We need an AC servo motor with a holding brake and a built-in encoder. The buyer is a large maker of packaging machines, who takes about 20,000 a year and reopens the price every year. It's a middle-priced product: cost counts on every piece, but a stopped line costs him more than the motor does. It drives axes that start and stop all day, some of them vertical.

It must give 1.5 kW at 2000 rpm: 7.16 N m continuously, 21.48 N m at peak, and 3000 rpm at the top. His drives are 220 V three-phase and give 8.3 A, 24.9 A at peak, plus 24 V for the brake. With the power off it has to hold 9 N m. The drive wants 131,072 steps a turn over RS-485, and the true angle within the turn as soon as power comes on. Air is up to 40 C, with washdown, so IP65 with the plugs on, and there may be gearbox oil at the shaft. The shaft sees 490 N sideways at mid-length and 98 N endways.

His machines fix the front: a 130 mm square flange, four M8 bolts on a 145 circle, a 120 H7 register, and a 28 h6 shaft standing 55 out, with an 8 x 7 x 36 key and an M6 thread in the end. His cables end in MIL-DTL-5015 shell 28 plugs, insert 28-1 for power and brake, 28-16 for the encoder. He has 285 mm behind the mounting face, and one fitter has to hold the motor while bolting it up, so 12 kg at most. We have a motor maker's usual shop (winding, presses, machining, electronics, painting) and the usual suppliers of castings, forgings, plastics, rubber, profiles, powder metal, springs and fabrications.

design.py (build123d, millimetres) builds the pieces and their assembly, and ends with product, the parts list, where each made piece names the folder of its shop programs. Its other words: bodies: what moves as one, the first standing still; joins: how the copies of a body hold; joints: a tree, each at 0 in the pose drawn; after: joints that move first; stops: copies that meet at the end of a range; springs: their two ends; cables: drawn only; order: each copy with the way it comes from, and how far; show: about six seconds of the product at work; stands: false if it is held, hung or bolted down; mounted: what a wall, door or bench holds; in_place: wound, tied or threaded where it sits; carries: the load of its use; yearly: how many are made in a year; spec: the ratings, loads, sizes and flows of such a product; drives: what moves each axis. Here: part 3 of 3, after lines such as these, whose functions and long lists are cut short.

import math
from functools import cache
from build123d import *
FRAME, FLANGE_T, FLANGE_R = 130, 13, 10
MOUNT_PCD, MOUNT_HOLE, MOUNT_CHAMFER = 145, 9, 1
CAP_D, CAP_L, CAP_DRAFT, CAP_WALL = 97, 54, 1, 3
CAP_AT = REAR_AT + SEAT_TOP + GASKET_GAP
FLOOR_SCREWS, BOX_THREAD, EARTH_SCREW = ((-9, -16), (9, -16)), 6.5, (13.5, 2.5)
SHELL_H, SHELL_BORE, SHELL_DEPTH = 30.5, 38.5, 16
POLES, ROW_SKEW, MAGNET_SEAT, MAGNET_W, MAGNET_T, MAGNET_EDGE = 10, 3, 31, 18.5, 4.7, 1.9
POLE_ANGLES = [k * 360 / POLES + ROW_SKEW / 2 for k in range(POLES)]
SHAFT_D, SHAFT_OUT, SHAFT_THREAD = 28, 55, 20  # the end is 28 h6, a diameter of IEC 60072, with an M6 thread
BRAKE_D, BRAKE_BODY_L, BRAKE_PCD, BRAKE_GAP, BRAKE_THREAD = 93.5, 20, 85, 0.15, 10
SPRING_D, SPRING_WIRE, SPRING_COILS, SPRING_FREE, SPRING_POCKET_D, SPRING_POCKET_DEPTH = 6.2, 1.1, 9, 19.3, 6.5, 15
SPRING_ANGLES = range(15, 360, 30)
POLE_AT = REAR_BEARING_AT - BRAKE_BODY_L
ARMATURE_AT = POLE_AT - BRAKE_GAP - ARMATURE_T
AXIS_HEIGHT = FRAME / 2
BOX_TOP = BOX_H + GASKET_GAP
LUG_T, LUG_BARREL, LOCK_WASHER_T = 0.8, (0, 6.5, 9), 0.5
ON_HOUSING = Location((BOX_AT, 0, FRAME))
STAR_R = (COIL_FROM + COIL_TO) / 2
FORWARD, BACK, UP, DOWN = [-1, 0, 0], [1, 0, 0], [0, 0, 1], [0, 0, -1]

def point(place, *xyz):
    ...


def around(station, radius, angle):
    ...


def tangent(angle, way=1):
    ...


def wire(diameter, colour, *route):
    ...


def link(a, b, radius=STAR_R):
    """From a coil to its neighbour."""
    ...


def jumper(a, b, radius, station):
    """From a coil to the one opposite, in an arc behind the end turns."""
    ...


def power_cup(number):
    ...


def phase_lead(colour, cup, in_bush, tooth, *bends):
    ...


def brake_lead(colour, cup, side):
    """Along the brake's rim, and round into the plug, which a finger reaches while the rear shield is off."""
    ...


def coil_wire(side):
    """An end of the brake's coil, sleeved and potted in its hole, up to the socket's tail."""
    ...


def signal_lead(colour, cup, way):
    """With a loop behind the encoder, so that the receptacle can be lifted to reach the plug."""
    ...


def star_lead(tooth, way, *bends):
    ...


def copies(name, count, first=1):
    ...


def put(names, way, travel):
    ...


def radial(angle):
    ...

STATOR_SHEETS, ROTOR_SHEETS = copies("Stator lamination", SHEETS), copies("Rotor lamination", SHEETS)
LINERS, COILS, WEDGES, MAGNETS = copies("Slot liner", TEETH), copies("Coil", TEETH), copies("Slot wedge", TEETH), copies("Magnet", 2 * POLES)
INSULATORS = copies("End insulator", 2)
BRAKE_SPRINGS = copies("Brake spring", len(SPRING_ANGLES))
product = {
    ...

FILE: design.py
    "joints": [
        {"name": "shaft", "type": "hinge", "on": "frame", "moves": "rotor", "at": [0, 0, AXIS_HEIGHT], "axis": BACK, "after": {"brake release": BRAKE_GAP}},
        {"name": "brake release", "type": "slide", "on": "frame", "moves": "armature", "at": [ARMATURE_AT, 0, AXIS_HEIGHT], "axis": BACK, "range": [0, BRAKE_GAP]},
    ],
    "stops": [
        {"joint": "brake release", "at": 0, "between": ["Armature-1", "Friction disc-1"]},
        {"joint": "brake release", "at": BRAKE_GAP, "between": ["Armature-1", "Brake body-1"]},
    ],
    "springs": [
        {"copy": spring, "from": ["frame", around(POLE_AT + SPRING_POCKET_DEPTH, BRAKE_PCD / 2, angle)], "to": ["armature", around(POLE_AT - BRAKE_GAP, BRAKE_PCD / 2, angle)]}
        for spring, angle in zip(BRAKE_SPRINGS, SPRING_ANGLES)],
    # With the magnets at 100 C the winding gives 7.8 N m at 8.3 A and 21.8 N m at 24.9 A; 18000 degrees a second are 3000 rpm.
    # The brake's twelve springs of 52 N hold 10.8 N m at a friction of only 0.25, and 15 N m at the lining's 0.35.
    # Its coil needs 310 ampere turns to pull the armature in over a gap worn to 0.2, and gives 370 when hot on 21.6 V.
    "drives": [{"joint": "shaft", "by": [COILS[0], MAGNETS[0]], "rated": 7.16, "peak": 21.48, "speed": 18000, "brake": True}],
    # Rails, all from the separate servo drive, which fuses them and trips on overload, and whose stop circuit cuts the phases and drops the brake:
    #   220 V three-phase, 8.3 A rated and 24.9 A peak: power receptacle, red U, white V and black W leads, four coils in series each, star splice
    #   earth: power receptacle, green lead, lug and screw in the housing
    #   24 V, 0.8 A, from the drive's brake relay: power receptacle, yellow and blue leads, brake plug and socket, brake coil
    #   5 V, 0.1 A, and the RS-485 pair: encoder receptacle, brown, blue, white and red leads and the screen, plug, encoder board, optical fork
    # The power receptacle's leads are 60 longer than drawn and fold into the box; the jumpers are laced to the end turns
    "cables": [
        phase_lead("red", 4, (-3, 5), 1, (around(140, 51, 63), [-0.6, 0.7, -0.4])),
        phase_lead("white", 5, (-5, 1), 2, (around(137, 50, 82), [-1, 0.35, -0.1])),
        phase_lead("black", 6, (-3, -4), 4, (around(140, 50, 113), [-0.45, -0.8, -0.35])),
        link(1, 0), jumper(0, 6, 42, 134), link(6, 7),
        link(2, 3), jumper(3, 9, 52.5, 134), link(9, 8, 41.5),  # on either side of the star splice
        link(4, 5), jumper(5, 11, 46, 137), link(11, 10),
        star_lead(7, 1, (around(130, STAR_R + 1, 245), tangent(245))),
        star_lead(8, 1),
        star_lead(10, -1),
        wire(2.4, "green", (power_cup(2), DOWN), (point(ON_HOUSING * Pos(*EARTH_SCREW), *LUG_BARREL), DOWN)),
        brake_lead("yellow", 0, 1),
        brake_lead("blue", 7, -1),
        coil_wire(1), coil_wire(-1),
        signal_lead("brown", 17, -2), signal_lead("blue", 5, -1), signal_lead("white", 0, 0), signal_lead("red", 1, 1), signal_lead("grey", 9, 2),
    ],
    "order": [
        {"group": "stator", "steps": [
            {"put": STATOR_SHEETS[:1]},
            *[put(sheet, BACK, 5) for sheet in STATOR_SHEETS[1:]],
            put(LINERS, BACK, 75), put(INSULATORS[0], FORWARD, 10), put(INSULATORS[1], BACK, 10),
            *[{"put": [coil], "in_place": "wound"} for coil in COILS],
            put(WEDGES, BACK, 90), put("Star splice-1", BACK, 15)]},
        # The brake is closed up on a mandrel that centres its disc
        {"group": "brake", "steps": [
            {"put": ["Brake body-1"]},
            put("Brake coil-1", FORWARD, 20), put("Brake lead sleeve-1", UP, 10), put("Brake socket-1", UP, 10),
            put(BRAKE_SPRINGS, FORWARD, 20), put("Armature-1", FORWARD, 10), put(copies("Brake collar", 3), FORWARD, 15),
            put("Friction disc-1", FORWARD, 10), put("Brake plate-1", FORWARD, 10), put(copies("Plate screw", 3), FORWARD, 20)]},
        {"group": "rotor core", "steps": [{"put": ROTOR_SHEETS[:1]}, *[put(sheet, BACK, 5) for sheet in ROTOR_SHEETS[1:]]]},
        {"group": "rotor", "steps": [
            {"put": ["Shaft-1"]},
            put("Balance ring-1", BACK, 185), put("@rotor core", BACK, 180), put("Balance ring-2", BACK, 110),
            *[put(magnet, radial(POLE_ANGLES[k % POLES] - k // POLES * ROW_SKEW), 15) for k, magnet in enumerate(MAGNETS)],
            {"put": ["Magnet band-1"], "in_place": "wound"},
            put("Brake key-1", DOWN, 8), put("Brake hub-1", BACK, 85), put("Spacer sleeve-1", BACK, 65),
            # The brake goes on its hub first, since the bearing can't pass through it; the bearing is pressed on with the shaft's tip on the anvil
            put("@brake", BACK, 75),
            put(["Rear bearing outer ring-1", "Rear bearing inner ring-1"], BACK, 45), put("Rear circlip-1", BACK, 30)]},
        {"group": "rear end", "steps": [
            {"put": ["Rear shield-1"]}, put("Shield O-ring-2", FORWARD, 15), put("Wave washer-1", FORWARD, 25), put("Bearing O-ring-1", FORWARD, 15)]},
        {"group": "encoder", "steps": [
            {"put": ["Encoder body-1"]},
            *[put([f"Encoder bearing outer ring-{k}", f"Encoder bearing inner ring-{k}"], BACK, 25) for k in (1, 2)],
            put("Encoder hub-1", BACK, 30), put("Code disc-1", BACK, 15), put("Optical fork-1", radial(180), 20),
            put("Encoder spring-1", FORWARD, 15), put(copies("Spring screw", 3), FORWARD, 15),
            put("Encoder board-1", BACK, 10), put("Board socket-1", BACK, 10), put("Encoder cover-1", BACK, 15), put(copies("Cover screw", 3), BACK, 20)]},
        {"group": "wound housing", "steps": [
            {"put": ["@stator"]}, put("Housing-1", FORWARD, 160), put("Stator pin-1", UP, 15),
            put("Lead bush-1", UP, 15), put("Earth lug-1", UP, 10), put("Earth washer-1", UP, 15), put("Earth screw-1", UP, 15),
            put("Box O-ring-1", UP, 15), put("Connector box-1", UP, 15), put(copies("Box screw", 4), UP, 45),
            put("Receptacle gasket-1", UP, 5), put("Power receptacle-1", UP, 20),
            put(copies("Receptacle washer", 4), UP, 30), put(copies("Receptacle screw", 4), UP, 40)]},
        {"put": ["Front shield-1"]},
        put("Shield O-ring-1", BACK, 20),
        put(["Front bearing outer ring-1", "Front bearing inner ring-1"], BACK, 25),
        put("Bearing retainer-1", BACK, 10), put(copies("Retainer screw", 3), BACK, 15),
        put("@wound housing", BACK, 30), put(copies("Tie screw", 4), FORWARD, 30),
        # A guide holds the rotor central in the stator, and the brake on its hub. The ram bears on the shaft's rear shoulder,
        # and a tube through the oil seal's empty seat backs the front bearing's inner ring
        put("@rotor", BACK, 250),
        put("Front circlip-1", FORWARD, 70), put("Oil seal-1", FORWARD, 70), put("Brake plug-1", BACK, 25),
        # The shield slides over the bearing on two guide studs in the brake, which 24 V releases so that its pilot can centre it
        put("@rear end", BACK, 45), put(copies("Tie washer", 4), BACK, 15), put(copies("Tie screw", 4, 5), BACK, 30), put(copies("Brake screw", 3), BACK, 40),
        put("@encoder", BACK, 25), put("Hub screw-1", BACK, 35), put(copies("Tab screw", 2), BACK, 40),
        put("Cap gasket-1", BACK, 40), put("Encoder cap-1", BACK, 40), put(copies("Cap screw", 3), BACK, 65),
        put("Receptacle gasket-2", UP, 5), put("Encoder plug-1", UP, 55), put("Encoder receptacle-1", UP, 20),
        put(copies("Receptacle washer", 4, 5), UP, 30), put(copies("Receptacle screw", 4, 5), UP, 40),
        put("Rating plate-1", UP, 5), put("Warning label-1", BACK, 5),
    ],
    "show": [
        {"move": {"brake release": BRAKE_GAP}, "seconds": 0.4},
        {"move": {"shaft": 720}, "seconds": 2.6},
        {"move": {"shaft": 540}, "seconds": 1},
        {"move": {"shaft": 0}, "seconds": 1.8},
        {"move": {"brake release": 0}, "seconds": 0.4},
    ],
    "carries": [{"on": ["Shaft-1"], "newtons": 490}],
    "stands": False,
    "mounted": ["Front shield-1"],
    "spec": {
        "size": [SHAFT_OUT + CAP_AT + CAP_L, FRAME, FRAME + BOX_TOP + SHELL_H],
        "grams": 10000,
        "volts": 220,  # the winding's; the brake's 24 V and the encoder's 5 V come on pins of their own
        "watts": 1500,
        "ip": 65,
        "mates": [["Front shield-1", f"PCD {MOUNT_PCD}"], ["Shaft-1", "M6"]],
        "loads": [
            {"on": "Shaft-1", "newtons": 490, "way": DOWN, "at": [-SHAFT_OUT / 2, 0, AXIS_HEIGHT]},
            {"on": "Shaft-1", "newtons": 98, "way": BACK, "at": [-SHAFT_OUT, 0, AXIS_HEIGHT]},
            {"joint": "shaft", "newton_metres": 21.48},
        ],
    },
}
